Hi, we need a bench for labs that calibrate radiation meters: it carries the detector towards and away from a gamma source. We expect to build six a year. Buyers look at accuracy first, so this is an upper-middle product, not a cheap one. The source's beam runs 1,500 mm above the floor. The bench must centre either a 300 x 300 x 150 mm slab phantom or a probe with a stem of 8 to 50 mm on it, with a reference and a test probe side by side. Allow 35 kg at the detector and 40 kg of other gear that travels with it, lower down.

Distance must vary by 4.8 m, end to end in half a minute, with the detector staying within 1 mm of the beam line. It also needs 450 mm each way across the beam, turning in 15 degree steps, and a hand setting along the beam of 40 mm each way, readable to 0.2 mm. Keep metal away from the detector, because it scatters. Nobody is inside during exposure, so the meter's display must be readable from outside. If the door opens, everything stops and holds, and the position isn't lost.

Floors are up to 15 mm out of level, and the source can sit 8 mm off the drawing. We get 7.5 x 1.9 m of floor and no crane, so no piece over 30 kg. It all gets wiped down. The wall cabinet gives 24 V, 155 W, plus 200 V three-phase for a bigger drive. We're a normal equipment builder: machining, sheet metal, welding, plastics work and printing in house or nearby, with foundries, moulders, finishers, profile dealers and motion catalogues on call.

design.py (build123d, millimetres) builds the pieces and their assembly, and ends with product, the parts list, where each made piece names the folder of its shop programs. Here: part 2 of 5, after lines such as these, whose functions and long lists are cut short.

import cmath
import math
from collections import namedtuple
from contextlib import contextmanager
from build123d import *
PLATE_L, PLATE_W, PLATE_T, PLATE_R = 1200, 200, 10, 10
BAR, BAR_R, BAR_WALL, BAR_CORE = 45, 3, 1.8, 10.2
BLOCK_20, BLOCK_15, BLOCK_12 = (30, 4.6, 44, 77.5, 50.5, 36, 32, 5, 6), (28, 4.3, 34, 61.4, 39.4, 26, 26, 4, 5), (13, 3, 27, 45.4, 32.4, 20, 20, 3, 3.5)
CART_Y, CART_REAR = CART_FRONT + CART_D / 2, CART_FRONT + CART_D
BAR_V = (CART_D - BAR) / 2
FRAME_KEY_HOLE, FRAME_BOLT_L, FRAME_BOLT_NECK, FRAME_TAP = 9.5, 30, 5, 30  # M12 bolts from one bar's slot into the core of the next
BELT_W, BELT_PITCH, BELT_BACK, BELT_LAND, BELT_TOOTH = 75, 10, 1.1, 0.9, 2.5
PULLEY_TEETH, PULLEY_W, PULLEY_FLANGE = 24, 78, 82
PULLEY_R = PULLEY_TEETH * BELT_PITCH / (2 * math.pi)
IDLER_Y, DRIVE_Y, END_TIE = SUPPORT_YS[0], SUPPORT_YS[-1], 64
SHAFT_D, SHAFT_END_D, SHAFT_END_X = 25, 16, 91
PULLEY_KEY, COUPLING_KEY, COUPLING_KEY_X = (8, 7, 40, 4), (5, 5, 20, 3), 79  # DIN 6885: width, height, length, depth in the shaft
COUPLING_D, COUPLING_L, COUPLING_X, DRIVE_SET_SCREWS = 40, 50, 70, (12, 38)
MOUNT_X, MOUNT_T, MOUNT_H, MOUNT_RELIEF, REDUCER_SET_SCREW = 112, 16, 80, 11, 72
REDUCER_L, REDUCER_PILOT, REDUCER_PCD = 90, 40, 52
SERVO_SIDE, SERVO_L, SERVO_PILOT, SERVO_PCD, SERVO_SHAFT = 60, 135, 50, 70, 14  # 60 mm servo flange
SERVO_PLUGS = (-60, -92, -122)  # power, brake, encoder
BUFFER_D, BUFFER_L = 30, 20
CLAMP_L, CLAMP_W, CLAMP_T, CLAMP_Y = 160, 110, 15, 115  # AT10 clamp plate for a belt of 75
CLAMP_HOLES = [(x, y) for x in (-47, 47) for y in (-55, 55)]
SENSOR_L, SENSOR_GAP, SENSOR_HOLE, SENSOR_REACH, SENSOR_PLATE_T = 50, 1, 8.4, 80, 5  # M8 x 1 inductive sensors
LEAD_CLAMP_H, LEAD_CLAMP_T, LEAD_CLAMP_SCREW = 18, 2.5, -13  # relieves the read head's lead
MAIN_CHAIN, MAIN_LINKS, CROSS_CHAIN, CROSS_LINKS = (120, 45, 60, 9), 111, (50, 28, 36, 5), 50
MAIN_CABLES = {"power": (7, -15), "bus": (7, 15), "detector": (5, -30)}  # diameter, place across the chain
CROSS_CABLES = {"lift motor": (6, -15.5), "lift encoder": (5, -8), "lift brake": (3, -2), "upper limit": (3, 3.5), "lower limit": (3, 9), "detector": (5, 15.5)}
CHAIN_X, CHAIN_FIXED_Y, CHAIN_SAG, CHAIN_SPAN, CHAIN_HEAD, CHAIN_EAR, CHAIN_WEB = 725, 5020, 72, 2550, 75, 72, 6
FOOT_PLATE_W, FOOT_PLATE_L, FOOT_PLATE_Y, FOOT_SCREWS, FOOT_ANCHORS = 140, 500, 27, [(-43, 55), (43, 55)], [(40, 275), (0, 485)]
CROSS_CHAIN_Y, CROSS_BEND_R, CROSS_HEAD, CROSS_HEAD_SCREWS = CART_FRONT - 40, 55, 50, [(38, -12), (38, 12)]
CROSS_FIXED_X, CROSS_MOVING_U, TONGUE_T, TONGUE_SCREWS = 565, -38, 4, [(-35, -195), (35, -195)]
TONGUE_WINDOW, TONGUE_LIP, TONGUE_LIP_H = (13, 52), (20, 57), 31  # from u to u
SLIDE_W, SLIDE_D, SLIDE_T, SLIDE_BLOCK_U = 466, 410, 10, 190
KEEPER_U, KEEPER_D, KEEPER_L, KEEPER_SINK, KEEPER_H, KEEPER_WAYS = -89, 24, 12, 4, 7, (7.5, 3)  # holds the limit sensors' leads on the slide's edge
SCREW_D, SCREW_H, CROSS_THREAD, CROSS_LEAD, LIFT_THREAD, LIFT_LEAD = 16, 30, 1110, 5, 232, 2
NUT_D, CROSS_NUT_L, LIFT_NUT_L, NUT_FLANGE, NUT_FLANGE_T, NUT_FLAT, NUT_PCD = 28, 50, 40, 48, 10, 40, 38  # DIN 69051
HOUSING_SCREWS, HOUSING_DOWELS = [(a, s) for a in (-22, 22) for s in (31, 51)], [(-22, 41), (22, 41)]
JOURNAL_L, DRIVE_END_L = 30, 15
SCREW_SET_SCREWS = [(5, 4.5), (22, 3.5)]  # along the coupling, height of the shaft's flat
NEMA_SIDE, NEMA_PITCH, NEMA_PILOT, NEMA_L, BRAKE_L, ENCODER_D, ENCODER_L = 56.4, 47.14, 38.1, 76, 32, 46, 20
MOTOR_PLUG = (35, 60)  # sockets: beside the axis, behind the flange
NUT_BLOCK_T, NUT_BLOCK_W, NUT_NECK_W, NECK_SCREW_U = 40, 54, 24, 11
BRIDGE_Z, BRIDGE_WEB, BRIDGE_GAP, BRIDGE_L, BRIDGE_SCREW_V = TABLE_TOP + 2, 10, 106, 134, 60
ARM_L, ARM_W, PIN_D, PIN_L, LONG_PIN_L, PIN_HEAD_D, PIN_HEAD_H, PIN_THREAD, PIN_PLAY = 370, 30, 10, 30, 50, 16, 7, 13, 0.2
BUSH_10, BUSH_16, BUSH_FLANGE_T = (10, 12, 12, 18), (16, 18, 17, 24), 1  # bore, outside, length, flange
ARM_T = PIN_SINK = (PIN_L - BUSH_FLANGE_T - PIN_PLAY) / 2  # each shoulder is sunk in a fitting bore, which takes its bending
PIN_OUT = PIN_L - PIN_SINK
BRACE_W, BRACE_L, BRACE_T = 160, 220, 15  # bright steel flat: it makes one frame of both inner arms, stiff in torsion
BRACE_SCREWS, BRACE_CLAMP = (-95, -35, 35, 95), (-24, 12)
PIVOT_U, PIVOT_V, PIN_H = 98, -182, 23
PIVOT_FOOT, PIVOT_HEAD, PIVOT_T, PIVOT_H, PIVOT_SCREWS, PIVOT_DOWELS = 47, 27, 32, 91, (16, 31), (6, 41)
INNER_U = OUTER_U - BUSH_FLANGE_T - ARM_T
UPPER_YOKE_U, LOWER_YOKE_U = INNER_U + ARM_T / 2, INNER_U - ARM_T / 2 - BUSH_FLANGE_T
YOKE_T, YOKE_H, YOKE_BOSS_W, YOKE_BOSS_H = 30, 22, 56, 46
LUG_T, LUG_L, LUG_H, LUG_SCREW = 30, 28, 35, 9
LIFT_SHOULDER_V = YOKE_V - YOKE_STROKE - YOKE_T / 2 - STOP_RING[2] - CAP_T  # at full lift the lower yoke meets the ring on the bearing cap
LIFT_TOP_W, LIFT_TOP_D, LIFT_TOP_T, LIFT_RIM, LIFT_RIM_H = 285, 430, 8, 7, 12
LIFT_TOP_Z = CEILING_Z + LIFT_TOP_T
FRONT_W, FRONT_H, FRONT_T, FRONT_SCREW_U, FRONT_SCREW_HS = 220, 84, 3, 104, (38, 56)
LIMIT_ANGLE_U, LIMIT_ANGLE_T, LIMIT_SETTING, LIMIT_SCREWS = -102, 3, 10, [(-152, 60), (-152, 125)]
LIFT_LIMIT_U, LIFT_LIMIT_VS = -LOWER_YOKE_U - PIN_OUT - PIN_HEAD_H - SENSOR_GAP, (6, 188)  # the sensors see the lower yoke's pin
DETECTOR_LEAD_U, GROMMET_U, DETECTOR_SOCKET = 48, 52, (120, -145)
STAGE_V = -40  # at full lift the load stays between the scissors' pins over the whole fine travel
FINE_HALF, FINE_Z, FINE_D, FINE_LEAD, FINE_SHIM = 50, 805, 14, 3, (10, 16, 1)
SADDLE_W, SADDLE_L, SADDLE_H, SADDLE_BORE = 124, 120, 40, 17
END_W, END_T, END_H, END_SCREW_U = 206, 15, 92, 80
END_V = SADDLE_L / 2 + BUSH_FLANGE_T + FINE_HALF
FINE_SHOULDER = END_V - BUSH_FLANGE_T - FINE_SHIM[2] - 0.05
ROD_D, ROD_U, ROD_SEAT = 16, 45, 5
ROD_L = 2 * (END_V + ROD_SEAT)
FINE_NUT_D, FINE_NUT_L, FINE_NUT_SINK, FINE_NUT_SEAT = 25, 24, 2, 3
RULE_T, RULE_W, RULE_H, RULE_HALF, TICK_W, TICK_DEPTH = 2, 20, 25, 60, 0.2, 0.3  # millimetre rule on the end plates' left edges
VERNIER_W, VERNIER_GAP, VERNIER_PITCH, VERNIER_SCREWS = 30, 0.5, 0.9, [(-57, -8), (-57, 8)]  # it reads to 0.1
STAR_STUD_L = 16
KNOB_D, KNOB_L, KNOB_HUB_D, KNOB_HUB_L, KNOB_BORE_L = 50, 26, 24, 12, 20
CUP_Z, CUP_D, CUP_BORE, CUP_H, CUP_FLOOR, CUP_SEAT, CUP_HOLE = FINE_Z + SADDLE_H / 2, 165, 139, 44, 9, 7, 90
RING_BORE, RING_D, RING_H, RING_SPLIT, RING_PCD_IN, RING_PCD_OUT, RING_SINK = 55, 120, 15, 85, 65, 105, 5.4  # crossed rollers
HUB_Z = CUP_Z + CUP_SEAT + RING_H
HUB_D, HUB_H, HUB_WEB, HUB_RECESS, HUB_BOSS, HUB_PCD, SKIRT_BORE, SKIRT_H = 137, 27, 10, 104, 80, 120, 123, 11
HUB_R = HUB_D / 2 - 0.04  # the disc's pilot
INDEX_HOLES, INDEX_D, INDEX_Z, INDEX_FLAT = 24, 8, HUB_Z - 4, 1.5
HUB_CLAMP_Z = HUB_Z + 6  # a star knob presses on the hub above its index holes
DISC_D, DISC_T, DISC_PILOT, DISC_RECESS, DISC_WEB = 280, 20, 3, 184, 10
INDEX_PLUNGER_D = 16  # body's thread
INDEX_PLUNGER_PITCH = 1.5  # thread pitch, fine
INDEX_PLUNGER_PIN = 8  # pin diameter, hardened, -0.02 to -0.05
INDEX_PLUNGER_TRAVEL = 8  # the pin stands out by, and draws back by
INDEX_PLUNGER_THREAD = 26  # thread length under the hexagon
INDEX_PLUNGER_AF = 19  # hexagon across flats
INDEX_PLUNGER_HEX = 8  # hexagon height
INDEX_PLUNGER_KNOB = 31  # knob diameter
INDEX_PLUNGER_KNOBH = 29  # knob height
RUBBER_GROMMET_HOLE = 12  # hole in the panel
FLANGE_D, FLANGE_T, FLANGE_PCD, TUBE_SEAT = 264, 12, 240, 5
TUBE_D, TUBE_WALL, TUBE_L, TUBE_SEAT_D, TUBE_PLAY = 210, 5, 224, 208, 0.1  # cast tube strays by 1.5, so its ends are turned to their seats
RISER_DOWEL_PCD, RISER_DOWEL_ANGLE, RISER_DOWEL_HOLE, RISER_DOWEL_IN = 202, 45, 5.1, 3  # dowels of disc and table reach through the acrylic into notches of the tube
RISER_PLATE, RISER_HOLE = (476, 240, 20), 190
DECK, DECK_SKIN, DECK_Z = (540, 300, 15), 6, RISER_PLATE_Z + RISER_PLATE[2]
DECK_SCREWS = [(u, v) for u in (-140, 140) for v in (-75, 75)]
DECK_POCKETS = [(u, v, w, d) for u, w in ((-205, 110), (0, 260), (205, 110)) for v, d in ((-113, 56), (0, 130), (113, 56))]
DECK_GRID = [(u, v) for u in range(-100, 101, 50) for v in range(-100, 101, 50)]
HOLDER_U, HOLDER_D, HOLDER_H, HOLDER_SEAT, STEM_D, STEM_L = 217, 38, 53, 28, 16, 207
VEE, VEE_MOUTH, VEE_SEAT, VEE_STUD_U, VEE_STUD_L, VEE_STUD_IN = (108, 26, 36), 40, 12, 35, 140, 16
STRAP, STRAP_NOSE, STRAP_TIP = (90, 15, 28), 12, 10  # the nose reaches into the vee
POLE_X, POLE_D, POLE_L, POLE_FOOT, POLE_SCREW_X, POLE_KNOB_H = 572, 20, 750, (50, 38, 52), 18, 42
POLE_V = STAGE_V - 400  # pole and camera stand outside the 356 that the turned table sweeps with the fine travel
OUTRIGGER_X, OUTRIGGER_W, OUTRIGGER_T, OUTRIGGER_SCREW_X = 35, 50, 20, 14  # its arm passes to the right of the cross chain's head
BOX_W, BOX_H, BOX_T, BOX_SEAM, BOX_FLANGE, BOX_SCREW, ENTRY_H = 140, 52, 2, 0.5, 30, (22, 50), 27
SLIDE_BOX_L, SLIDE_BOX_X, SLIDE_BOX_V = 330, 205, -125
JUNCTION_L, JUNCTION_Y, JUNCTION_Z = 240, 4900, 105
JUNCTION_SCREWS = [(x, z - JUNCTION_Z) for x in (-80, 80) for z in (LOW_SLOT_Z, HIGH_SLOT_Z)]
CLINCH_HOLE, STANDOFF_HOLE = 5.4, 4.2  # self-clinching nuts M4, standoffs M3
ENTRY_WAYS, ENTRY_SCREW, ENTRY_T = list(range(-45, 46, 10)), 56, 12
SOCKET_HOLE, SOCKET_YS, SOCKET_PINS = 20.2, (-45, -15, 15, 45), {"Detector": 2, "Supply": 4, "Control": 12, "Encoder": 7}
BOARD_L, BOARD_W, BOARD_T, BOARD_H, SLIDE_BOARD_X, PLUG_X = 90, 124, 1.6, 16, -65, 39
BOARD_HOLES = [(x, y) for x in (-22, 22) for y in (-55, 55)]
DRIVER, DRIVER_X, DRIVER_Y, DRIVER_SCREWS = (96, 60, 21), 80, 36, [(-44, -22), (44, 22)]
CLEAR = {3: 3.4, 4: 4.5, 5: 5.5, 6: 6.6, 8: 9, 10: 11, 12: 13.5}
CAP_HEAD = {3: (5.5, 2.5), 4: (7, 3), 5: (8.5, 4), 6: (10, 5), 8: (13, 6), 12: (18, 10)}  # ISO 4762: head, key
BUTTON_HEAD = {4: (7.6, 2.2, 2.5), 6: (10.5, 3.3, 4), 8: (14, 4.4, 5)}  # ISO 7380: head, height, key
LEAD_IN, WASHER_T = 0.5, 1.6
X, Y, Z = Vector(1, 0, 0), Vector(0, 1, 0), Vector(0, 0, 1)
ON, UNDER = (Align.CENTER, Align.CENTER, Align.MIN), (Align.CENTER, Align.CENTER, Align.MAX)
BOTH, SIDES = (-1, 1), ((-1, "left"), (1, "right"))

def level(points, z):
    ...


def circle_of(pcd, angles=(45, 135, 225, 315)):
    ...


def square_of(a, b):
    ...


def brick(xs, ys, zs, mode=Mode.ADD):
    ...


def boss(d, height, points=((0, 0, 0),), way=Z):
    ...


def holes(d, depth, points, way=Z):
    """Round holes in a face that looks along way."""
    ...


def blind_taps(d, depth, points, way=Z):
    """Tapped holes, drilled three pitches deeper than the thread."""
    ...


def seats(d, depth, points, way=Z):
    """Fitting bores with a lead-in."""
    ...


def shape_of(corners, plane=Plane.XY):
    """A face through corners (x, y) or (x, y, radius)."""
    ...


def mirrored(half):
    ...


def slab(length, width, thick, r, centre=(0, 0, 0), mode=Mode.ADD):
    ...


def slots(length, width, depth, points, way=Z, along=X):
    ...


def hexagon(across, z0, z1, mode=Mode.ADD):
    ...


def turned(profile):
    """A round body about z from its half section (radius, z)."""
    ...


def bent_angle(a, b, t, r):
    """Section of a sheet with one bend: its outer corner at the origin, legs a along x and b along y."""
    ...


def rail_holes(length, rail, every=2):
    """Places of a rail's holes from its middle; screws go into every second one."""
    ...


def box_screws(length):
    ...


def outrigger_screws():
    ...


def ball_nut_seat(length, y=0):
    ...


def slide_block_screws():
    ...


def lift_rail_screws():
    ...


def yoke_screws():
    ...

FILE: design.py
def make_slide_plate():
    t = SLIDE_T
    with BuildPart() as plate:
        slab(SLIDE_W, SLIDE_D, t, 5)
        holes(CLEAR[4], t, level(slide_block_screws(), t))
        bridge = level(square_of(2 * NECK_SCREW_U, 2 * BRIDGE_SCREW_V), t)
        holes(CLEAR[5], t, bridge)
        holes(10, 6, bridge)
        holes(CLEAR[6], t, [(s * (PIVOT_U + u), PIVOT_V, t) for s in BOTH for u in PIVOT_SCREWS])
        holes(3, t, level(lift_rail_screws(), t))
        holes(4, t, level(LIMIT_SCREWS + TONGUE_SCREWS, t))
        blind_taps(4, 10, [(KEEPER_U, -SLIDE_D / 2, t / 2)], -Y)
        holes(6, t, [(a, LIFT_SHOULDER_V - s, t) for a, s in HOUSING_SCREWS])
        seats(5, t, [(a, LIFT_SHOULDER_V - s, t) for a, s in HOUSING_DOWELS])
        seats(5, t, [(s * (PIVOT_U + u), PIVOT_V, t) for s in BOTH for u in PIVOT_DOWELS])
    return plate.part


def make_chain_tongue():
    """Carries the cross chain's head. The cables rise through its window, behind the lip."""
    v, edge = CROSS_CHAIN_Y - CART_Y, TONGUE_LIP[1]
    with BuildPart() as tongue:
        extrude(shape_of([(-45, -186, 3), (-45, v + 40, 10), (-14, v - 32, 5), (edge, v - 32), (edge, v + 28, 3), (45, v + 36, 3), (45, -186, 3)]), amount=TONGUE_T)
        lip = [(y + v - 42, z, *r) for y, z, *r in bent_angle(14, TONGUE_LIP_H, TONGUE_T, TONGUE_T)]
        extrude(shape_of(lip, Plane.YZ.offset(TONGUE_LIP[0])), amount=edge - TONGUE_LIP[0])
        slab(TONGUE_WINDOW[1] - TONGUE_WINDOW[0], 40, TONGUE_T, 4, (sum(TONGUE_WINDOW) / 2, v, 0), Mode.SUBTRACT)
        holes(CLEAR[4], TONGUE_T, level(TONGUE_SCREWS, TONGUE_T))
        holes(CLEAR[4], TONGUE_T, [(CROSS_MOVING_U + x, v + y, TONGUE_T) for x, y in CROSS_HEAD_SCREWS])
    return tongue.part


def make_pivot_block():
    with BuildPart() as block:
        extrude(shape_of([(0, 0), (PIVOT_FOOT, 0, 1), (PIVOT_FOOT, PIN_H, 10), (PIVOT_HEAD, PIVOT_H, 2), (0, PIVOT_H)], Plane.XZ), amount=PIVOT_T / 2, both=True)
        seats(PIN_D, PIVOT_FOOT, [(0, 0, PIN_H)], -X)
        holes(PIN_HEAD_D + 1, PIVOT_FOOT + PIN_OUT - LONG_PIN_L, [(PIVOT_FOOT, 0, PIN_H)], X)
        blind_taps(6, 12, [(u, 0, 0) for u in PIVOT_SCREWS], -Z)
        seats(5, 12, [(u, 0, 0) for u in PIVOT_DOWELS], -Z)
        blind_taps(8, 22, [(PIVOT_HEAD / 2, 0, PIVOT_H)])
        holes(4, PIVOT_T, [(FRONT_SCREW_U - PIVOT_U, -PIVOT_T / 2, h) for h in FRONT_SCREW_HS], -Y)  # M4
    return block.part


def scissor_arm():
    with BuildSketch(mode=Mode.PRIVATE) as sketch:
        SlotCenterToCenter(ARM_L, ARM_W)
    extrude(sketch.sketch, amount=ARM_T / 2, both=True)


def make_outer_arm():
    with BuildPart() as arm:
        scissor_arm()
        for s in BOTH:
            seats(BUSH_10[1], ARM_T, [(x, 0, s * ARM_T / 2) for x in (-ARM_L / 2, 0, ARM_L / 2)], s * Z)
    return arm.part


def make_inner_arm():
    with BuildPart() as arm:
        scissor_arm()
        for s in BOTH:
            seats(BUSH_10[1], ARM_T, [(x, 0, s * ARM_T / 2) for x in (-ARM_L / 2, ARM_L / 2)], s * Z)
        seats(PIN_D, ARM_T, [(0, 0, ARM_T / 2)])
        blind_taps(5, 11, [(x, ARM_W / 2, 0) for x in BRACE_SCREWS], Y)
    return arm.part


def brace_screws():
    return [(s * INNER_U, v) for s in BOTH for v in BRACE_SCREWS]


def make_arm_brace():
    with BuildPart() as brace:
        with BuildSketch():
            Rectangle(BRACE_W, BRACE_L)
        extrude(amount=BRACE_T)
        holes(CLEAR[5], BRACE_T, level(brace_screws(), BRACE_T))
        holes(4, BRACE_T, [(BRACE_CLAMP[0], BRACE_CLAMP[1] - LEAD_CLAMP_SCREW, BRACE_T)])  # M4
    return brace.part


def pin_seat(point, way):
    seats(PIN_D, PIN_SINK, [point], way)
    blind_taps(8, PIN_THREAD + 2, [Vector(point) - way * PIN_SINK], way)


def make_lower_yoke():
    """Origin: the ball nut's seat, level with the tops of the guide blocks; y is up. Of steel, so that the screw's pull doesn't skew the blocks."""
    axis, w, h = SCREW_H - BLOCK_12[0], YOKE_BOSS_W / 2, YOKE_BOSS_H / 2
    with BuildPart() as yoke:
        extrude(shape_of(mirrored([(w, axis - h, 1), (w, 0, 4.2), (LOWER_YOKE_U, 0), (LOWER_YOKE_U, YOKE_H), (w, YOKE_H, 4.2), (w, axis + h, 4)])), amount=YOKE_T)
        ball_nut_seat(YOKE_T, axis)
        holes(CLEAR[3], YOKE_H, [(u, YOKE_H, YOKE_T / 2 + v) for u, v in yoke_screws()], Y)
        for s in BOTH:
            pin_seat((s * LOWER_YOKE_U, PIN_H - BLOCK_12[0], YOKE_T / 2), s * X)
    return yoke.part


def make_upper_yoke():
    with BuildPart() as yoke:
        slab(2 * UPPER_YOKE_U, YOKE_T, -YOKE_H, 2)
        holes(CLEAR[3], YOKE_H, level(yoke_screws(), 0))
        for s in BOTH:
            pin_seat((s * UPPER_YOKE_U, 0, BLOCK_12[0] - PIN_H), s * X)
    return yoke.part


def make_pivot_lug():
    with BuildPart() as lug:
        extrude(shape_of(mirrored([(LUG_L / 2, -LUG_H, 8), (LUG_L / 2, 0)]), Plane.YZ), amount=LUG_T / 2, both=True)
        holes(8, LUG_T, [(LUG_T / 2, 0, -PIN_H)], X)  # M8
        seats(PIN_D, PIN_SINK, [(LUG_T / 2, 0, -PIN_H)], X)
        blind_taps(5, 11, [(s * LUG_SCREW, 0, 0) for s in BOTH])
    return lug.part


def lug_screws():
    return [(s * (LOWER_YOKE_U - LUG_T / 2) + k * LUG_SCREW, PIVOT_V) for s in BOTH for k in BOTH]


def make_lift_top():
    t = LIFT_TOP_T
    with BuildPart() as top:
        slab(LIFT_TOP_W, LIFT_TOP_D, t + LIFT_RIM_H, 6, (0, 0, -LIFT_RIM_H))
        slab(LIFT_TOP_W - 2 * LIFT_RIM, LIFT_TOP_D - 2 * LIFT_RIM, -LIFT_RIM_H, 12, mode=Mode.SUBTRACT)
        holes(3, t, level(lift_rail_screws(), t))
        holes(CLEAR[5], t, level(lug_screws(), t))
        holes(CLEAR[6], t, [(u, STAGE_V + v, t) for u, v in square_of(2 * END_SCREW_U, 2 * END_V + END_T)])
        holes(SOCKET_HOLE, t, level([DETECTOR_SOCKET], t))
    return top.part


def make_front_plate():
    with BuildPart() as plate:
        slab(FRONT_W, FRONT_H, FRONT_T, 3, (0, FRONT_H / 2 + 1, 0))
        holes(ENCODER_D + 2, FRONT_T, [(0, SCREW_H, FRONT_T)])
        slots(36, 12, FRONT_T, [(MOTOR_PLUG[0], SCREW_H, FRONT_T)], along=Y)
        holes(RUBBER_GROMMET_HOLE, FRONT_T, [(GROMMET_U, PIN_H, FRONT_T)])
        holes(CLEAR[4], FRONT_T, [(s * FRONT_SCREW_U, h, FRONT_T) for s in BOTH for h in FRONT_SCREW_HS])
    return plate.part


def make_limit_angle():
    foot = LIMIT_SCREWS[0][0] - LIMIT_ANGLE_U - 8  # its screws lie outside the lift top
    with BuildPart() as angle:
        extrude(shape_of(bent_angle(foot, PIN_H + 12, LIMIT_ANGLE_T, 4), Plane.XZ.offset(16 - LIFT_LIMIT_VS[0])), amount=LIFT_LIMIT_VS[0] - LIFT_LIMIT_VS[1] - 32)
        holes(CLEAR[4], LIMIT_ANGLE_T, [(u - LIMIT_ANGLE_U, v, LIMIT_ANGLE_T) for u, v in LIMIT_SCREWS])
        slots(SENSOR_HOLE + LIMIT_SETTING, SENSOR_HOLE, LIMIT_ANGLE_T, [(0, v, PIN_H) for v in LIFT_LIMIT_VS], X, Y)
    return angle.part


# ======== Made pieces: fine stage, turntable, riser, holders, pole
def make_end_plate():
    h = FINE_Z - LIFT_TOP_Z
    with BuildPart() as plate:
        extrude(shape_of(mirrored([(END_W / 2, 0, 1), (END_W / 2, END_H - 35, 10), (END_W / 2 - 30, END_H, 10)])), amount=END_T)
        slab(130, 36, END_T, 12, (0, 32, 0), Mode.SUBTRACT)
        seats(BUSH_10[1], END_T, [(0, h, END_T)])
        rods = [(s * ROD_U, h, END_T) for s in BOTH]
        seats(ROD_D, ROD_SEAT, rods)
        holes(CLEAR[8], END_T, rods)
        blind_taps(6, 14, [(s * END_SCREW_U, 0, END_T / 2) for s in BOTH], -Y)
        for s in BOTH:
            blind_taps(4, 8, [(s * END_W / 2, RULE_H, END_T / 2)], s * X)
    return plate.part


def round_bar(d, length):
    turned([(0, 0), (d / 2 - LEAD_IN, 0), (d / 2, LEAD_IN), (d / 2, length - LEAD_IN), (d / 2 - LEAD_IN, length), (0, length)])


def make_guide_rod():
    with BuildPart() as rod:
        round_bar(ROD_D, ROD_L)
        blind_taps(8, 16, [(0, 0, 0)], -Z)
        blind_taps(8, 16, [(0, 0, ROD_L)])
    return rod.part


def ring_screws(long):
    """The outer ring's screws: four reach the saddle between its bores, four end in the housing."""
    return circle_of(RING_PCD_OUT, [a + s * 22.5 for a in ((90, 270) if long else (0, 180)) for s in BOTH])


def make_saddle():
    with BuildPart() as saddle:
        slab(SADDLE_W, SADDLE_L, SADDLE_H, 4, (0, 0, -SADDLE_H / 2))
        slab(60, 60, SADDLE_H, 10, (0, 0, -SADDLE_H / 2), Mode.SUBTRACT)
        holes(SADDLE_BORE, SADDLE_L, [(u, SADDLE_L / 2, 0) for u in (-ROD_U, 0, ROD_U)], Y)
        for k in BOTH:
            seats(BUSH_16[1], BUSH_16[2] + 1, [(s * ROD_U, k * SADDLE_L / 2, 0) for s in BOTH], k * Y)
        seats(FINE_NUT_D, FINE_NUT_L + FINE_NUT_SINK, [(0, SADDLE_L / 2, 0)], Y)
        holes(5, SADDLE_H / 2, [(0, (SADDLE_L - FINE_NUT_L) / 2 - FINE_NUT_SINK, -SADDLE_H / 2)], -Z)  # M5 set screw
        holes(5, SADDLE_W / 2 - ROD_U, [(-SADDLE_W / 2, 0, 0)], -X)  # M5 star knob, which clamps the left rod
        blind_taps(4, 8, level(VERNIER_SCREWS, -SADDLE_H / 2), -Z)
        blind_taps(5, 12, level(ring_screws(True), SADDLE_H / 2))
    return saddle.part


def rule_ticks():
    """Place and length of each tick."""
    return [(k, 8 if k % 10 == 0 else 6 if k % 5 == 0 else 4) for k in range(-RULE_HALF, RULE_HALF + 1)]


def vernier_ticks():
    return [(k * VERNIER_PITCH, 6 if k % 5 == 0 else 4) for k in range(11)]


def engrave(ticks, way):
    """Ticks from the edge y = 0 into the top face."""
    with BuildSketch(Plane.XY.offset(RULE_T), mode=Mode.PRIVATE) as lines:
        for length in {length for _, length in ticks}:
            with Locations(*[(x, way * length / 2) for x, own in ticks if own == length]):
                Rectangle(TICK_W, length)
    extrude(lines.sketch, amount=-TICK_DEPTH, mode=Mode.SUBTRACT)


def make_fine_rule():
    with BuildPart() as rule:
        slab(2 * (END_V + END_T), RULE_W, RULE_T, 2, (0, -RULE_W / 2, 0))
        holes(CLEAR[4], RULE_T, [(s * (END_V + END_T / 2), -RULE_W / 2, RULE_T) for s in BOTH])
        engrave(rule_ticks(), -1)
    return rule.part


def make_vernier():
    """Hangs from the saddle to the rule. Origin: the zero tick, on the back of the reading edge."""
    h, reach = FINE_Z - SADDLE_H / 2 - LIFT_TOP_Z - RULE_H - RULE_W / 2 - VERNIER_GAP, END_W / 2 + RULE_T + VERNIER_SCREWS[0][0] + 8
    with BuildPart() as vernier:
        section = [(y + h, z + RULE_T, *r) for y, z, *r in bent_angle(-h, -reach, RULE_T, RULE_T)]
        extrude(shape_of(section, Plane.YZ), amount=VERNIER_W / 2, both=True)
        holes(CLEAR[4], RULE_T, [(v, h, -END_W / 2 - u) for u, v in VERNIER_SCREWS], Y)
        engrave(vernier_ticks(), 1)
    return vernier.part


def make_fine_knob():
    r, hub = KNOB_D / 2, KNOB_HUB_D / 2
    with BuildPart() as knob:
        turned([(0, 0), (hub - 1, 0), (hub, 1), (hub, KNOB_HUB_L), (r - 1, KNOB_HUB_L), (r, KNOB_HUB_L + 1), (r, KNOB_L - 2), (r - 2, KNOB_L), (0, KNOB_L)])
        seats(BUSH_10[0], KNOB_BORE_L, [(0, 0, 0)], -Z)
        holes(5, hub, [(0, hub, KNOB_HUB_L / 2)], Y)  # M5 set screw
    return knob.part


def cup_inside():
    seat, bore = RING_D / 2, CUP_BORE / 2
    return [(bore + 1, CUP_H), (bore, CUP_H - 1), (bore, CUP_FLOOR), (seat + LEAD_IN, CUP_FLOOR), (seat, CUP_FLOOR - LEAD_IN), (seat, CUP_SEAT), (CUP_HOLE / 2, CUP_SEAT), (CUP_HOLE / 2, 0)]


def make_turntable_housing():
    r = CUP_D / 2
    with BuildPart() as cup:
        turned([(r - 1, 0), (r, 1), (r, CUP_H - 1), (r - 1, CUP_H)] + cup_inside())
        holes(CLEAR[5], CUP_SEAT, level(ring_screws(True), CUP_SEAT))
        holes(5, CUP_SEAT, level(ring_screws(False), CUP_SEAT))  # M5
        brick((r - INDEX_FLAT, r), (-r, r), (0, CUP_H), Mode.SUBTRACT)
        holes(16, r - CUP_BORE / 2 + 2, [(r, 0, INDEX_Z - CUP_Z)], X)  # M16 x 1.5
        holes(5, r - CUP_BORE / 2 + 2, [(0, r, HUB_CLAMP_Z - CUP_Z)], Y)  # M5
    return cup.part


def make_turntable_hub():
    r, spigot = HUB_R, RING_BORE / 2 - 0.02
    with BuildPart() as hub:
        turned([(0, -4), (spigot - LEAD_IN, -4), (spigot, LEAD_IN - 4), (spigot, 0), (HUB_BOSS / 2, 0), (HUB_BOSS / 2, 2), (SKIRT_BORE / 2, 2), (SKIRT_BORE / 2, -SKIRT_H),
                (r - 1, -SKIRT_H), (r, 1 - SKIRT_H), (r, HUB_H - 1), (r - 1, HUB_H), (HUB_RECESS / 2, HUB_H), (HUB_RECESS / 2, HUB_WEB), (0, HUB_WEB)])
        holes(CLEAR[5], HUB_WEB, level(circle_of(RING_PCD_IN, range(0, 360, 45)), HUB_WEB))
        blind_taps(6, 12, level(circle_of(HUB_PCD), HUB_H))
        for x, y in circle_of(2 * r, range(0, 360, 360 // INDEX_HOLES)):
            seats(INDEX_D, HUB_D - SKIRT_BORE, [(x, y, INDEX_Z - HUB_Z)], Vector(x, y).normalized())  # H7
    return hub.part


def riser_dowels(z):
    return level(circle_of(RISER_DOWEL_PCD, (RISER_DOWEL_ANGLE, RISER_DOWEL_ANGLE + 180)), z)


def make_turntable_disc():
    r = DISC_D / 2
    with BuildPart() as disc:
        turned([(0, 0), (r - 1, 0), (r, 1), (r, DISC_T - 1), (r - 1, DISC_T), (0, DISC_T)])
        seats(HUB_D, DISC_PILOT, [(0, 0, 0)], -Z)
        holes(DISC_RECESS, DISC_T - DISC_WEB, [(0, 0, DISC_T)])
        holes(HUB_RECESS - 4, DISC_T, [(0, 0, DISC_T)])
        holes(CLEAR[6], DISC_WEB, level(circle_of(HUB_PCD), DISC_WEB))
        holes(6, DISC_T, level(circle_of(FLANGE_PCD, range(0, 360, 60)), DISC_T))  # M6
        seats(5, DISC_T, riser_dowels(DISC_T))
    return disc.part


def make_riser_flange():
    with BuildPart() as flange:
        Cylinder(FLANGE_D / 2, FLANGE_T, align=ON)
        holes(RISER_HOLE, FLANGE_T, [(0, 0, FLANGE_T)])
        seats(TUBE_SEAT_D, TUBE_SEAT, [(0, 0, FLANGE_T)])
        holes(CLEAR[6], FLANGE_T, level(circle_of(FLANGE_PCD, range(0, 360, 60)), FLANGE_T))
        holes(RISER_DOWEL_HOLE, FLANGE_T, riser_dowels(FLANGE_T))
    return flange.part


def make_riser_tube():
    r, spigot, shoulder = TUBE_D / 2, (TUBE_SEAT_D - TUBE_PLAY) / 2, TUBE_SEAT + 1
    end = [(r - TUBE_WALL, 0), (spigot - LEAD_IN, 0), (spigot, LEAD_IN), (spigot, shoulder), (r, shoulder + r - spigot)]
    with BuildPart() as tube:
        turned(end + [(a, TUBE_L - z) for a, z in end[::-1]])
        with Locations((0, 0, 0), (0, 0, TUBE_L)):
            Box(TUBE_D, RISER_DOWEL_HOLE, 2 * (RISER_DOWEL_IN + 1), mode=Mode.SUBTRACT)
    return tube.part


def make_riser_plate():
    t = RISER_PLATE[2]
    with BuildPart() as plate:
        slab(*RISER_PLATE, 10)
        holes(RISER_HOLE, t, [(0, 0, t)])
        seats(TUBE_SEAT_D, TUBE_SEAT, [(0, 0, 0)], -Z)
        holes(CLEAR[6], t, level(DECK_SCREWS, t))
        holes(RISER_DOWEL_HOLE, t, riser_dowels(t))
    return plate.part


def make_instrument_table():
    t = DECK[2]
    with BuildPart() as deck:
        slab(*DECK, 8)
        for u, v, w, d in DECK_POCKETS:
            slab(w, d, t - DECK_SKIN, 12, (u, v, 0), Mode.SUBTRACT)
        holes(6, t, level(DECK_SCREWS + DECK_GRID, t))  # M6
        holes(CLEAR[8], t, [(s * HOLDER_U, 0, t) for s in BOTH])
        seats(5, t, riser_dowels(0), -Z)
    return deck.part


def make_holder_foot():
    r = HOLDER_D / 2
    with BuildPart() as foot:
        turned([(0, 0), (r - 1, 0), (r, 1), (r, HOLDER_H - 6), (r - 6, HOLDER_H), (0, HOLDER_H)])
        seats(STEM_D + 0.1, HOLDER_SEAT, [(0, 0, HOLDER_H)])
        holes(8, HOLDER_H, [(0, 0, 0)], -Z)  # M8
        holes(5, r, [(0, r, HOLDER_H - HOLDER_SEAT / 2)], Y)  # M5 set screw
    return foot.part


def make_holder_stem():
    with BuildPart() as stem:
        round_bar(STEM_D, STEM_L)
    return stem.part


def make_vee_block():
    w, d, h = VEE
    with BuildPart() as block:
        half = [(w / 2, 0, 2), (w / 2, 14, 2), (VEE_STUD_U + 10, h, 2), (VEE_MOUTH / 2, h), (0, h - VEE_MOUTH / 2, 6)]
        extrude(shape_of(mirrored(half), Plane.XZ), amount=d / 2, both=True)
        seats(STEM_D + 0.1, VEE_SEAT, [(0, 0, 0)], -Z)
        holes(5, d / 2, [(0, d / 2, VEE_SEAT / 2)], Y)  # M5 set screw
        blind_taps(6, VEE_STUD_IN + 1, [(s * VEE_STUD_U, 0, h) for s in BOTH])
    return block.part


def make_vee_strap():
    w, d, h = STRAP
    with BuildPart() as strap:
        extrude(shape_of(mirrored([(w / 2, h, 3), (w / 2, 0, 1), (STRAP_TIP / 2 + STRAP_NOSE, 0, 6), (STRAP_TIP / 2, -STRAP_NOSE, 1)]), Plane.XZ), amount=d / 2, both=True)
        holes(CLEAR[6], h, [(s * VEE_STUD_U, 0, h) for s in BOTH])
    return strap.part


def make_pole_outrigger():
    """Origin: the pole's axis."""
    (w, d, _), left, right, root = POLE_FOOT, OUTRIGGER_X - OUTRIGGER_W / 2, OUTRIGGER_X + OUTRIGGER_W / 2, BAR / 2 - BAR_V - POLE_V
    with BuildPart() as arm:
        extrude(shape_of([(-w / 2, -d / 2, 2), (right, -d / 2, 25), (right, root, 4), (left, root, 4), (left, d / 2, 10), (-w / 2, d / 2, 2)]), amount=OUTRIGGER_T)
        holes(CLEAR[6], OUTRIGGER_T, level(outrigger_screws(), OUTRIGGER_T))
        holes(6, OUTRIGGER_T, [(s * POLE_SCREW_X, 0, OUTRIGGER_T) for s in BOTH])  # M6
    return arm.part


def make_pole_foot():
    w, d, h = POLE_FOOT
    with BuildPart() as foot:
        extrude(shape_of(mirrored([(w / 2, 0), (w / 2, h, 1.5)]), Plane.XZ), amount=d / 2, both=True)
        seats(POLE_D + 0.1, h, [(0, 0, h)])
        holes(CLEAR[6], h, [(s * POLE_SCREW_X, 0, h) for s in BOTH])
        holes(5, d / 2, [(0, -d / 2, POLE_KNOB_H)], -Y)  # M5
    return foot.part


def make_pole():
    with BuildPart() as pole:
        round_bar(POLE_D, POLE_L)
        blind_taps(12, 16, [(0, 0, POLE_L)])
    return pole.part


# ======== Made pieces: boxes and boards
def tub(length):
    """Folded from one blank: a base, four walls, and a flange outward at each end."""
    t, a, b = BOX_T, length / 2, BOX_W / 2
    ends = [(a, 0, 2 * t), (a, BOX_H - t, t), (a + BOX_FLANGE, BOX_H - t), (a + BOX_FLANGE, BOX_H), (a - t, BOX_H, 2 * t), (a - t, t, t)]
    extrude(shape_of(mirrored(ends), Plane.XZ), amount=b - 2 * t - 1, both=True)
    extrude(shape_of(mirrored([(b, 0, 2 * t), (b, BOX_H - 0.5), (b - t, BOX_H - 0.5), (b - t, t, t)]), Plane.YZ), amount=a - 2 * t - 1, both=True)


def entry_cutout(x):
    way = X if x > 0 else -X
    slots(100, 12, BOX_T, [(x, 0, ENTRY_H)], way, Y)
    holes(CLINCH_HOLE, BOX_T, [(x, s * ENTRY_SCREW, ENTRY_H) for s in BOTH], way)


def driver_screws():
    return [(DRIVER_X + x, s * DRIVER_Y + y) for s in BOTH for x, y in DRIVER_SCREWS]


def make_slide_box():
    with BuildPart() as box:
        tub(SLIDE_BOX_L)
        for s in BOTH:
            entry_cutout(s * SLIDE_BOX_L / 2)
        holes(STANDOFF_HOLE, BOX_T, [(SLIDE_BOARD_X + x, y, BOX_T) for x, y in BOARD_HOLES])
        holes(3, BOX_T, level(driver_screws(), BOX_T))  # clinch studs M3
        holes(CLEAR[4], BOX_T, level(box_screws(SLIDE_BOX_L), BOX_H))
    return box.part


def make_junction_box():
    a, b, relief = JUNCTION_L / 2, BOX_W / 2, 2 * BOX_T + 1
    with BuildPart() as box:
        tub(JUNCTION_L)
        for i, j in square_of(2, 2):  # the walls lap at the corners
            brick((0, i * a), (j * (b - BOX_T), j * b), (relief, BOX_H - 0.5))
            brick((i * (a - BOX_T), i * a), (0, j * (b - BOX_T - BOX_SEAM)), (relief, BOX_H - relief))
        entry_cutout(JUNCTION_L / 2)
        holes(SOCKET_HOLE, BOX_T, [(-JUNCTION_L / 2, y, ENTRY_H) for y in SOCKET_YS], -X)  # GX20 sockets
        holes(STANDOFF_HOLE, BOX_T, level(BOARD_HOLES, BOX_T))
        holes(CLEAR[6], BOX_T, level(JUNCTION_SCREWS, BOX_T))
        holes(CLINCH_HOLE, BOX_T, level(box_screws(JUNCTION_L), BOX_H))
    return box.part


def make_junction_lid():
    with BuildPart() as lid:
        slab(JUNCTION_L + 2 * BOX_FLANGE, BOX_W, BOX_T, 4)
        holes(CLEAR[4], BOX_T, level(box_screws(JUNCTION_L), BOX_T))
    return lid.part


def bare_board():
    with BuildPart() as board:
        Box(BOARD_L, BOARD_W, BOARD_T, align=ON)
        holes(3.2, BOARD_T, level(BOARD_HOLES, BOARD_T))
    return board.part


def make_slide_board():
    return bare_board()


def make_cart_board():
    return bare_board()


# ======== Bought pieces: fasteners
def shank(d, length):
    c = min(0.6, 0.12 * d)
    return [(0, -length), (d / 2 - c, -length), (d / 2, c - length), (d / 2, 0)]


def make_cap_screw(d, length):
    head, key = CAP_HEAD[d]
    with BuildPart() as screw:
        turned(shank(d, length) + [(head / 2, 0), (head / 2, 0.9 * d), (head / 2 - 0.1 * d, d), (0, d)])
        hexagon(key, 0.45 * d, d, Mode.SUBTRACT)
    return screw.part


def make_button_screw(d, length):
    head, h, key = BUTTON_HEAD[d]
    with BuildPart() as screw:
        with BuildSketch(Plane.XZ):
            with BuildLine():
                Polyline((0.35 * d + 0.1, h), (0, h), *shank(d, length), (head / 2, 0), (head / 2, 0.15 * h))
                RadiusArc((0.35 * d + 0.1, h), (head / 2, 0.15 * h), 0.65 * head)
            make_face()
        revolve(axis=Axis.Z)
        hexagon(key, 0.4 * h, h, Mode.SUBTRACT)
    return screw.part


def make_set_screw(length):
    with BuildPart() as screw:
        turned(shank(5, length) + [(0, 0)])
        hexagon(2.5, -2, 0, Mode.SUBTRACT)
    return screw.part


def make_stud(d, length):
    with BuildPart() as stud:
        turned(shank(d, length) + [(0, 0)])
    return stud.part


def make_hanger_bolt():
    with BuildPart() as bolt:
        turned(shank(12, 25) + [(0, 0)])
        hexagon(18, 0, 7.5)
    return bolt.part


def make_frame_bolt():  # the head lies in a slot 10, the neck between its lips
    with BuildPart() as bolt:
        turned(shank(12, FRAME_BOLT_L)[:-1] + [(6, -FRAME_BOLT_NECK), (4.8, -FRAME_BOLT_NECK), (4.8, 0), (9.5, 0), (9.5, 4), (7.5, 6), (0, 6)])
        hexagon(8, 1.5, 6, Mode.SUBTRACT)
    return bolt.part


def make_washer(bore, outside, thick):
    with BuildPart() as washer:
        Cylinder(outside / 2, thick, align=ON)
        holes(bore, thick, [(0, 0, thick)])
    return washer.part


def make_nut(d, across, height):
    with BuildPart() as nut:
        hexagon(across, 0, height)
        holes(d, height, [(0, 0, height)])
    return nut.part

def make_nylon_nut(d, across, steel, height):  # ISO 10511
    with BuildPart() as nut:
        hexagon(across, 0, steel)
        boss(0.9 * across, height)
        holes(d, height, [(0, 0, height)])
    return nut.part


def make_flange_nut():  # DIN 6923 M12
    with BuildPart() as nut:
        turned([(0, 0), (13, 0), (13, 1.8), (8.5, 4), (0, 4)])
        hexagon(18, 0, 12)
        holes(12, 12, [(0, 0, 12)])
    return nut.part


def make_clinch_nut():
    with BuildPart() as nut:
        turned([(2, -0.9), (CLINCH_HOLE / 2, -0.9), (CLINCH_HOLE / 2, 0), (3.95, 0), (3.95, 2), (2, 2)])
    return nut.part


def make_knurled_nut():  # DIN 466 M6
    with BuildPart() as nut:
        turned([(3, 0), (6, 0), (6, 7.8), (12, 7.8), (12, 13.8), (3, 13.8)])
    return nut.part


def make_hammer_nut(d):
    with BuildPart() as nut:
        extrude(shape_of([(4.9, 9.75, 4.4), (-4.9, 9.75), (-4.9, -9.75, 4.4), (4.9, -9.75)]), amount=-6)
        extrude(shape_of(mirrored([(7.25, -6), (9.75, -3.5), (9.75, 0)]), Plane.YZ), amount=5, both=True, mode=Mode.INTERSECT)
        boss(9.7, 2.5)
        holes(d, 8.5, [(0, 0, 2.5)])
    return nut.part


def make_floor_anchor():  # with its washer and nut; the length in the concrete is left off
    with BuildPart() as anchor:
        boss(10, 32)
        boss(20, 2, [(0, 0, PLATE_T)])
        hexagon(16, PLATE_T + 2, PLATE_T + 10)
    return anchor.part


def make_dowel(d, length):
    with BuildPart() as pin:
        round_bar(d, length)
    return pin.part


def make_key(key):
    with BuildPart() as feather:
        with BuildSketch():
            SlotOverall(key[2], key[0])
        extrude(amount=key[1])
    return feather.part


def make_shoulder_screw(length):  # ISO 7379; origin at the shoulder's end
    r, head, top = PIN_D / 2 - 0.01, PIN_HEAD_D / 2, length + PIN_HEAD_H
    with BuildPart() as screw:
        turned(shank(8, PIN_THREAD) + [(r, 0), (r, length), (head, length), (head, top - 0.6), (head - 0.6, top), (0, top)])
        hexagon(5, top - 4, top, Mode.SUBTRACT)
    return screw.part


def make_circlip():  # DIN 471 10 x 1
    with BuildPart() as clip:
        Cylinder(6.6, 1, align=ON)
        holes(9.6, 1, [(0, 0, 1)])
        brick((-1, 1), (0, 8), (0, 1), Mode.SUBTRACT)
    return clip.part


def make_bracket(leg, width, wall, places, d):
    with BuildPart() as bracket:
        with BuildSketch():
            with BuildLine():
                Polyline((wall, leg), (0, leg), (0, 0), (leg, 0), (leg, wall))
                RadiusArc((leg, wall), (wall, leg), 1.15 * leg)
            make_face()
        extrude(amount=width / 2, both=True)
        brick((wall, leg), (wall, leg), (3 - width / 2, width / 2 - 3), Mode.SUBTRACT)
        holes(CLEAR[d], wall, [(a, wall, 0) for a in places], Y)
        holes(CLEAR[d], wall, [(wall, a, 0) for a in places], X)
    return bracket.part


def make_star_knob():  # DIN 6336, 25 mm
    with BuildPart() as knob:
        turned(shank(5, STAR_STUD_L) + [(6, 0), (6, 8), (12.5, 8), (12.5, 16, 2), (0, 16)])
        holes(7, 8, level(circle_of(28, [k * 360 / 7 for k in range(7)]), 16))
    return knob.part


def make_buffer():
    with BuildPart() as buffer:
        turned(shank(8, 20) + [(BUFFER_D / 2, 0), (BUFFER_D / 2, BUFFER_L, 3), (0, BUFFER_L)])
    return buffer.part


# ======== Bought pieces: guides and bearings
def rail_section(rail, play=0.0):
    w, h, n = rail[0] / 2 + play, rail[1], rail[2] / 2 + play
    return shape_of(mirrored([(w, -play), (w, h * 0.45), (n, h * 0.58), (n, h * 0.68), (w, h * 0.8), (w, h * 0.95 + play), (w - h * 0.05, h + play)]), Plane.YZ)


def make_rail(rail, length):
    with BuildPart() as bar:
        extrude(rail_section(rail), amount=length / 2, both=True)
        with Locations(*[(x, 0, rail[1]) for x in rail_holes(length, rail, 1)]):
            CounterBoreHole(rail[4] / 2, rail[5] / 2, rail[6], rail[1])
    return bar.part


def make_guide_block(block, rail):
    h, gap, w, length, steel, along, across, thread, deep = block
    with BuildPart() as carriage:
        brick((-steel / 2, steel / 2), (-w / 2, w / 2), (gap, h))
        chamfer(carriage.edges().filter_by(Axis.X).group_by(Axis.Z)[-1], h * 0.02)
        brick((-length / 2, length / 2), (0.6 - w / 2, w / 2 - 0.6), (gap, h - 1))  # end caps and seals
        extrude(rail_section(rail, 0.05), amount=length, both=True, mode=Mode.SUBTRACT)
        holes(thread, deep, level(square_of(along, across), h))
        if thread > 3:
            boss(6, 6, [(length / 2, 0, h - 6)], X)  # grease nipple
    return carriage.part


def make_inner_ring(bearing):
    return make_washer(bearing[0], bearing[3], bearing[2])


def make_outer_ring(bearing):
    return make_washer(bearing[3] + 0.1, bearing[1], bearing[2])


def make_bush(bush):
    bore, outside, length, flange = bush
    with BuildPart() as sleeve:
        low = BUSH_FLANGE_T - length
        turned([(bore / 2 + 0.02, low), (outside / 2 - 0.3, low), (outside / 2, low + 0.8), (outside / 2, 0), (flange / 2, 0), (flange / 2, BUSH_FLANGE_T), (bore / 2 + 0.02, BUSH_FLANGE_T)])
    return sleeve.part


def make_turntable_outer_ring():
    r, m = RING_SPLIT / 2 + 0.03, RING_H / 2
    with BuildPart() as ring:
        turned([(r, 0), (RING_D / 2 - 0.6, 0), (RING_D / 2, 0.6), (RING_D / 2, RING_H), (r, RING_H), (r, m + 3), (r + 3, m), (r, m - 3)])
        screws = level(ring_screws(True) + ring_screws(False), RING_H)
        holes(CLEAR[5], RING_H, screws)
        holes(9.5, RING_SINK, screws)
    return ring.part


def make_turntable_inner_ring():
    r, m = RING_SPLIT / 2 - 0.03, RING_H / 2
    with BuildPart() as ring:
        turned([(RING_BORE / 2, 0), (r, 0), (r, m - 3), (r + 3, m), (r, m + 3), (r, RING_H), (RING_BORE / 2, RING_H)])
        holes(5, RING_H, level(circle_of(RING_PCD_IN, range(0, 360, 45)), RING_H))
    return ring.part


def make_index_plunger_body():
    with BuildPart() as body:
        Cylinder(INDEX_PLUNGER_D / 2, INDEX_PLUNGER_THREAD, align=(Align.CENTER, Align.CENTER, Align.MAX))
        chamfer(body.edges().group_by(Axis.Z)[0], 0.6 * INDEX_PLUNGER_PITCH)
        with BuildSketch():
            RegularPolygon(INDEX_PLUNGER_AF / 2, 6, major_radius=False)
        extrude(amount=INDEX_PLUNGER_HEX)
        Cylinder(INDEX_PLUNGER_PIN / 2 + 0.03, 4 * INDEX_PLUNGER_THREAD, mode=Mode.SUBTRACT)
    return body.part


def make_index_plunger_plunger():
    low, r = INDEX_PLUNGER_HEX + 0.3, INDEX_PLUNGER_KNOB / 2  # the knob's underside
    with BuildPart() as plunger:
        with Locations((0, 0, -INDEX_PLUNGER_THREAD - INDEX_PLUNGER_TRAVEL)):
            Cylinder(INDEX_PLUNGER_PIN / 2, INDEX_PLUNGER_THREAD + INDEX_PLUNGER_TRAVEL + low + 1, align=(Align.CENTER, Align.CENTER, Align.MIN))
        chamfer(plunger.edges().group_by(Axis.Z)[0], 0.08 * INDEX_PLUNGER_PIN)
        with BuildSketch(Plane.XZ):
            with BuildLine():
                neck = Spline((0.62 * r, low), (0.94 * r, low + 0.55 * INDEX_PLUNGER_KNOBH), tangents=((-0.1, 1), (1, 0.9)))
                rim = ThreePointArc(neck @ 1, (r, low + 0.65 * INDEX_PLUNGER_KNOBH), (0.93 * r, low + 0.76 * INDEX_PLUNGER_KNOBH))
                crown = Spline(rim @ 1, (0, low + INDEX_PLUNGER_KNOBH), tangents=((-0.6, 0.5), (-1, 0)))
                Polyline(crown @ 1, (0, low), neck @ 0)
            make_face()
        revolve(axis=Axis.Z)
    return plunger.part


# ======== Bought pieces: drives
def belt_point(s, h):
    """The point s along the belt from the top of the idler, h outside the pitch line: (y, z) from the idler's axis."""
    run, wrap, r = DRIVE_Y - IDLER_Y, math.pi * PULLEY_R, PULLEY_R + h
    if s < run:
        return s, r
    if s < run + wrap:
        return run + r * math.sin((s - run) / PULLEY_R), r * math.cos((s - run) / PULLEY_R)
    if s < 2 * run + wrap:
        return 2 * run + wrap - s, -r
    return r * math.sin((s - 2 * run) / PULLEY_R), r * math.cos((s - 2 * run) / PULLEY_R)


def belt_tooth(play=0.0):
    """An AT10 tooth: along the belt, height over the pitch line."""
    return [(-3.6 - play, -BELT_LAND), (-2.5 - play, -BELT_LAND - BELT_TOOTH - play), (2.5 + play, -BELT_LAND - BELT_TOOTH - play), (3.6 + play, -BELT_LAND)]


def make_belt():  # cut from the roll, with both ends in the clamp; drawn as one ring
    run = DRIVE_Y - IDLER_Y
    teeth = [belt_point((k + 0.5) * BELT_PITCH + s, h) for k in range(2 * run // BELT_PITCH + PULLEY_TEETH) for s, h in belt_tooth()]
    with BuildPart() as belt:
        with BuildSketch(mode=Mode.PRIVATE) as back:
            with Locations((run / 2, 0)):
                SlotCenterToCenter(run, 2 * (PULLEY_R + BELT_BACK))
        extrude(Face(back.wire(), [Wire.make_polygon(teeth)]), amount=BELT_W, dir=Z, clean=False)
    return belt.part


def make_pulley():
    with BuildPart() as pulley:
        with BuildSketch():
            Circle(PULLEY_R - BELT_LAND - 0.03)
            gap = [((PULLEY_R + h) * math.cos(s / PULLEY_R), (PULLEY_R + h) * math.sin(s / PULLEY_R)) for s, h in belt_tooth(0.05)]
            with PolarLocations(0, PULLEY_TEETH, start_angle=180 / PULLEY_TEETH):
                Polygon((PULLEY_R + 2, 0), *gap[::-1], align=None, mode=Mode.SUBTRACT)
        extrude(amount=PULLEY_W / 2, both=True)
        boss(PULLEY_FLANGE, 2, [(0, 0, PULLEY_W / 2), (0, 0, -PULLEY_W / 2 - 2)])
        Cylinder(SHAFT_D / 2, 2 * PULLEY_W, mode=Mode.SUBTRACT)
        brick((-PULLEY_KEY[0] / 2, PULLEY_KEY[0] / 2), (0, SHAFT_D / 2 + 3.3), (-PULLEY_W, PULLEY_W), Mode.SUBTRACT)
        holes(5, PULLEY_R, [(0, PULLEY_R, 0)], Y)
    return pulley.part


def make_belt_clamp():
    with BuildPart() as clamp:
        teeth = [((k + 0.5) * BELT_PITCH + s - CLAMP_L / 2, h + BELT_LAND) for k in range(CLAMP_L // BELT_PITCH) for s, h in belt_tooth()]
        extrude(shape_of([(-CLAMP_L / 2, -CLAMP_T), (-CLAMP_L / 2, 0), *teeth, (CLAMP_L / 2, 0), (CLAMP_L / 2, -CLAMP_T)], Plane.YZ), amount=CLAMP_W / 2, both=True)
        holes(CLEAR[8], CLAMP_T, level(CLAMP_HOLES, 0))
    return clamp.part


def coupling(d, length, bores, set_screws):
    """Two hubs with set screws, and a spider between them."""
    Cylinder(d / 2, length, align=ON)
    for z in (0.36 * length, 0.68 * length):
        holes(d + 1, 0.04 * length, [(0, 0, z)])
    boss(d - 4, length)
    holes(bores[0], length / 2 + 1, [(0, 0, 0)], -Z)
    holes(bores[1], length / 2, [(0, 0, length)])
    holes(5, d / 2, [(0, d / 2, z) for z in set_screws], Y)


def make_drive_coupling():
    with BuildPart() as part:
        coupling(COUPLING_D, COUPLING_L, (SHAFT_END_D, SERVO_SHAFT), DRIVE_SET_SCREWS)
        brick((-2.5, 2.5), (0, SHAFT_END_D / 2 + 2.3), (0, COUPLING_L), Mode.SUBTRACT)
    return part.part


def make_screw_coupling():
    with BuildPart() as part:
        coupling(25, 26, (10, 8), [z for z, _ in SCREW_SET_SCREWS])
    return part.part


def make_reducer_case():  # origin at the output flange, the motor towards +z
    with BuildPart() as case:
        boss(SERVO_SIDE, REDUCER_L - 30)
        slab(SERVO_SIDE + 2, SERVO_SIDE + 2, 30, 5, (0, 0, REDUCER_L - 30))
        boss(REDUCER_PILOT - 0.03, 3, way=-Z)
        holes(17.1, REDUCER_L + 3, [(0, 0, REDUCER_L)])
        holes(26.1, REDUCER_L - 10, [(0, 0, REDUCER_L)])
        holes(SERVO_PILOT + 0.03, 4, [(0, 0, REDUCER_L)])
        holes(5, 10, level(circle_of(REDUCER_PCD), 0), -Z)
        holes(5, 12, level(circle_of(SERVO_PCD), REDUCER_L))
        holes(8, SERVO_SIDE / 2, [(0, SERVO_SIDE / 2 + 1, REDUCER_SET_SCREW)], Y)
    return case.part


def make_reducer_output():
    with BuildPart() as shaft:
        turned([(0, -35), (6.5, -35), (SERVO_SHAFT / 2, -34.5), (SERVO_SHAFT / 2, -5), (8.5, -5), (8.5, 10.1), (13, 10.1), (13, 50), (0, 50)])
        brick((-2.5, 2.5), (0, SERVO_SHAFT / 2 + 2), (-33, -10))
    return shaft.part


def make_reducer_input():
    with BuildPart() as hub:
        boss(26, 34, [(0, 0, 50.5)])
        holes(SERVO_SHAFT, 26, [(0, 0, 84.5)])
        holes(5, 13, [(0, 13, REDUCER_SET_SCREW)], Y)
    return hub.part


def motor_frame(side, length, pitch, flange):
    """A square motor body behind its flange, with room in the corners for the screws."""
    slab(side, side, -length, 4)
    for x, y in square_of(pitch, pitch):
        slab(20, 20, flange - length, 5, (x + math.copysign(5, x), y + math.copysign(5, y), -flange), Mode.SUBTRACT)


def make_servo_case():
    with BuildPart() as case:
        motor_frame(SERVO_SIDE, SERVO_L, SERVO_PCD / math.sqrt(2), 7)
        holes(CLEAR[5], 7, level(circle_of(SERVO_PCD), 0))
        boss(SERVO_PILOT, 3)
        for z in SERVO_PLUGS:
            brick((-14, 14), (SERVO_SIDE / 2, SERVO_SIDE / 2 + 14), (z - 9, z + 9))
        holes(SERVO_SHAFT + 0.1, 110, [(0, 0, 3)])
        holes(31, 60, [(0, 0, -15)])
    return case.part


def make_servo_rotor():
    with BuildPart() as rotor:
        boss(SERVO_SHAFT, 136, [(0, 0, -106)])
        boss(30, 59.8, [(0, 0, -74.9)])
        brick((-7, 7), (SERVO_SHAFT / 2 - 1, 8), (8, 30), Mode.SUBTRACT)
    return rotor.part


def make_stepper_case(brake):
    length = NEMA_L + brake
    with BuildPart() as case:
        motor_frame(NEMA_SIDE, length, NEMA_PITCH, 5)
        holes(5.1, 5, level(square_of(NEMA_PITCH, NEMA_PITCH), 0))
        boss(NEMA_PILOT, 1.6)
        turned([(0, -length), (ENCODER_D / 2, -length), (ENCODER_D / 2, -length - ENCODER_L, 3), (0, -length - ENCODER_L)])
        brick((-NEMA_SIDE / 2, -MOTOR_PLUG[0] - 6), (-16, 16), (-MOTOR_PLUG[1], -30))  # keyed sockets
        holes(8.1, 72, [(0, 0, 1.6)])
        holes(31, 50, [(0, 0, -10)])
    return case.part


def make_stepper_rotor():
    with BuildPart() as rotor:
        boss(8, 91, [(0, 0, -70)])
        boss(30, 49.8, [(0, 0, -59.9)])
        brick((-4, 4), (SCREW_SET_SCREWS[1][1], 5), (6, 21), Mode.SUBTRACT)
    return rotor.part


def make_ball_screw(thread, tail):
    """The shoulder is at the origin; the journal, its M12 x 1 thread and the drive end lie towards -z."""
    r, tip = SCREW_D / 2, -JOURNAL_L - DRIVE_END_L
    end = [(5, thread), (5, thread + 8), (4.8, thread + 8), (4.8, thread + 9.1), (5, thread + 9.1), (5, thread + 10.5), (4.5, thread + 11), (0, thread + 11)] if tail else [(0, thread)]
    with BuildPart() as screw:
        turned([(0, tip), (4.5, tip), (5, tip + 0.5), (5, -JOURNAL_L), (6, -JOURNAL_L), (6, 0), (r, 0), (r, thread - 0.5), (r - 0.5, thread)] + end)
        brick((-5, 5), (SCREW_SET_SCREWS[0][1], 6), (tip, -JOURNAL_L - 2), Mode.SUBTRACT)
    return screw.part


def make_ball_nut(length):
    with BuildPart() as nut:
        boss(NUT_FLANGE, NUT_FLANGE_T, way=-Z)
        Box(NUT_FLANGE, NUT_FLAT, length, mode=Mode.INTERSECT)
        boss(NUT_D - 0.03, length - NUT_FLANGE_T)
        holes(CLEAR[5], NUT_FLANGE_T, level(circle_of(NUT_PCD), 0))
        Cylinder(SCREW_D / 2 + 0.1, 2 * length, mode=Mode.SUBTRACT)
    return nut.part


def make_lock_nut():
    with BuildPart() as nut:
        turned([(6, 0), (8.4, 0), (8.4, 1), (10.5, 1), (10.5, 8), (6, 8)])
        Box(19, 30, 30, mode=Mode.INTERSECT)
    return nut.part


def make_fine_screw():
    """Tr14 x 3, whose nut (11 inside) passes over the journals; the knob's end, with its flat, is at +z."""
    shoulder, r, crest, tip = FINE_SHOULDER, BUSH_10[0] / 2 - 0.01, FINE_D / 2, END_V + END_T + KNOB_BORE_L - 2
    with BuildPart() as screw:
        turned([(0, -END_V - 13), (r - 0.5, -END_V - 13), (r, -END_V - 12.5), (r, -shoulder), (crest, -shoulder), (crest, shoulder), (r, shoulder), (r, tip - 0.5), (r - 0.5, tip), (0, tip)])
        brick((-5, 5), (4, 6), (END_V + END_T + 2, tip), Mode.SUBTRACT)
    return screw.part


def make_fine_nut():
    with BuildPart() as nut:
        round_bar(FINE_NUT_D - 0.02, FINE_NUT_L)
        holes(FINE_D + 0.1, FINE_NUT_L, [(0, 0, FINE_NUT_L)])
        holes(5.2, FINE_NUT_SEAT, [(0, FINE_NUT_D / 2, FINE_NUT_L / 2)], Y)  # seat of the set screw
    return nut.part


# ======== Bought pieces: chains, sensors and fittings
def chain_knuckle(chain, x, to, pinned):
    """Half of each side plate, round a pivot at x: the inner halves have the pins, the outer ones the eyes. z lies across the chain."""
    width, height, _, side = chain
    for s in BOTH:
        z = s * (width / 2 - side if pinned else (width - side) / 2 + 0.1)
        brick((x, to), (-height / 2, height / 2), (z, z + s * (side / 2 - 0.1)))
        boss(height, side / 2 - 0.1, [(x, 0, z)], s * Z)
        if pinned:
            boss(height / 4, side, [(x, 0, z)], s * Z)
        else:
            holes(height / 4 + 0.2, side, [(x, 0, s * width / 2)], s * Z)


def chain_sides(chain, end, low):
    width, height, _, side = chain
    for s in BOTH:
        brick((height / 2 + 0.5, end), (low, height / 2), (s * (width / 2 - side), s * width / 2))


def make_chain_link(chain):
    width, height, pitch, side = chain
    with BuildPart() as link:
        chain_knuckle(chain, 0, pitch / 2, False)
        chain_knuckle(chain, pitch, pitch / 2, True)
        chain_sides(chain, pitch - height / 2 - 0.5, -height / 2)
        for s in BOTH:
            brick((0.28 * pitch, 0.72 * pitch), (s * 0.38 * height, s * height / 2), (side - width / 2, width / 2 - side))
    return link.part


def chain_end(chain, cables, pinned, length, low):
    """Side plates behind the last pivot, and the bar that grips the cables."""
    width, height = chain[:2]
    chain_knuckle(chain, 0, height / 2 + 2, pinned)
    chain_sides(chain, length, low)
    brick((height / 2 + 2, height / 2 + 8), (low, height / 2), (-width / 2, width / 2))
    for d, z in cables.values():
        holes(d + 0.2, 6, [(height / 2 + 8, 0, z)], X)


def make_main_chain_foot():
    width, low = MAIN_CHAIN[0], PLATE_T - MAIN_CHAIN[1] / 2
    with BuildPart() as end:
        chain_end(MAIN_CHAIN, MAIN_CABLES, True, CHAIN_HEAD, low)
        brick((FOOT_PLATE_Y, CHAIN_HEAD), (low, low + CHAIN_WEB), (-width / 2, width / 2))
        holes(CLEAR[6], CHAIN_WEB, [(y, low, x) for x, y in FOOT_SCREWS], -Y)
    return end.part


def make_main_chain_head():
    h = MAIN_CHAIN[1] / 2
    with BuildPart() as end:
        chain_end(MAIN_CHAIN, MAIN_CABLES, False, CHAIN_HEAD, -h)
        brick((CHAIN_HEAD - CHAIN_WEB, CHAIN_HEAD), (-h, h), (-CHAIN_EAR - 10, CHAIN_EAR + 10))
        holes(CLEAR[6], CHAIN_WEB, [(CHAIN_HEAD, 0, s * CHAIN_EAR) for s in BOTH], X)
    return end.part


def cross_end_screws(s):
    return [(x, s * (CROSS_CHAIN[1] / 2 + 0.5), z) for x, z in CROSS_HEAD_SCREWS]


def make_cross_chain_end(s):
    """The foot (s = -1) is screwed from below, the head (s = 1) from above."""
    width, h = CROSS_CHAIN[0], CROSS_CHAIN[1] / 2
    with BuildPart() as end:
        chain_end(CROSS_CHAIN, CROSS_CABLES, s < 0, CROSS_HEAD if s < 0 else CROSS_HEAD + 40, -h)
        brick((h + 2, CROSS_HEAD), (s * (h + 0.5), s * (h + 0.5 - CHAIN_WEB)), (-width / 2, width / 2))
        holes(CLEAR[4], CHAIN_WEB, cross_end_screws(s), s * Y)
    return end.part
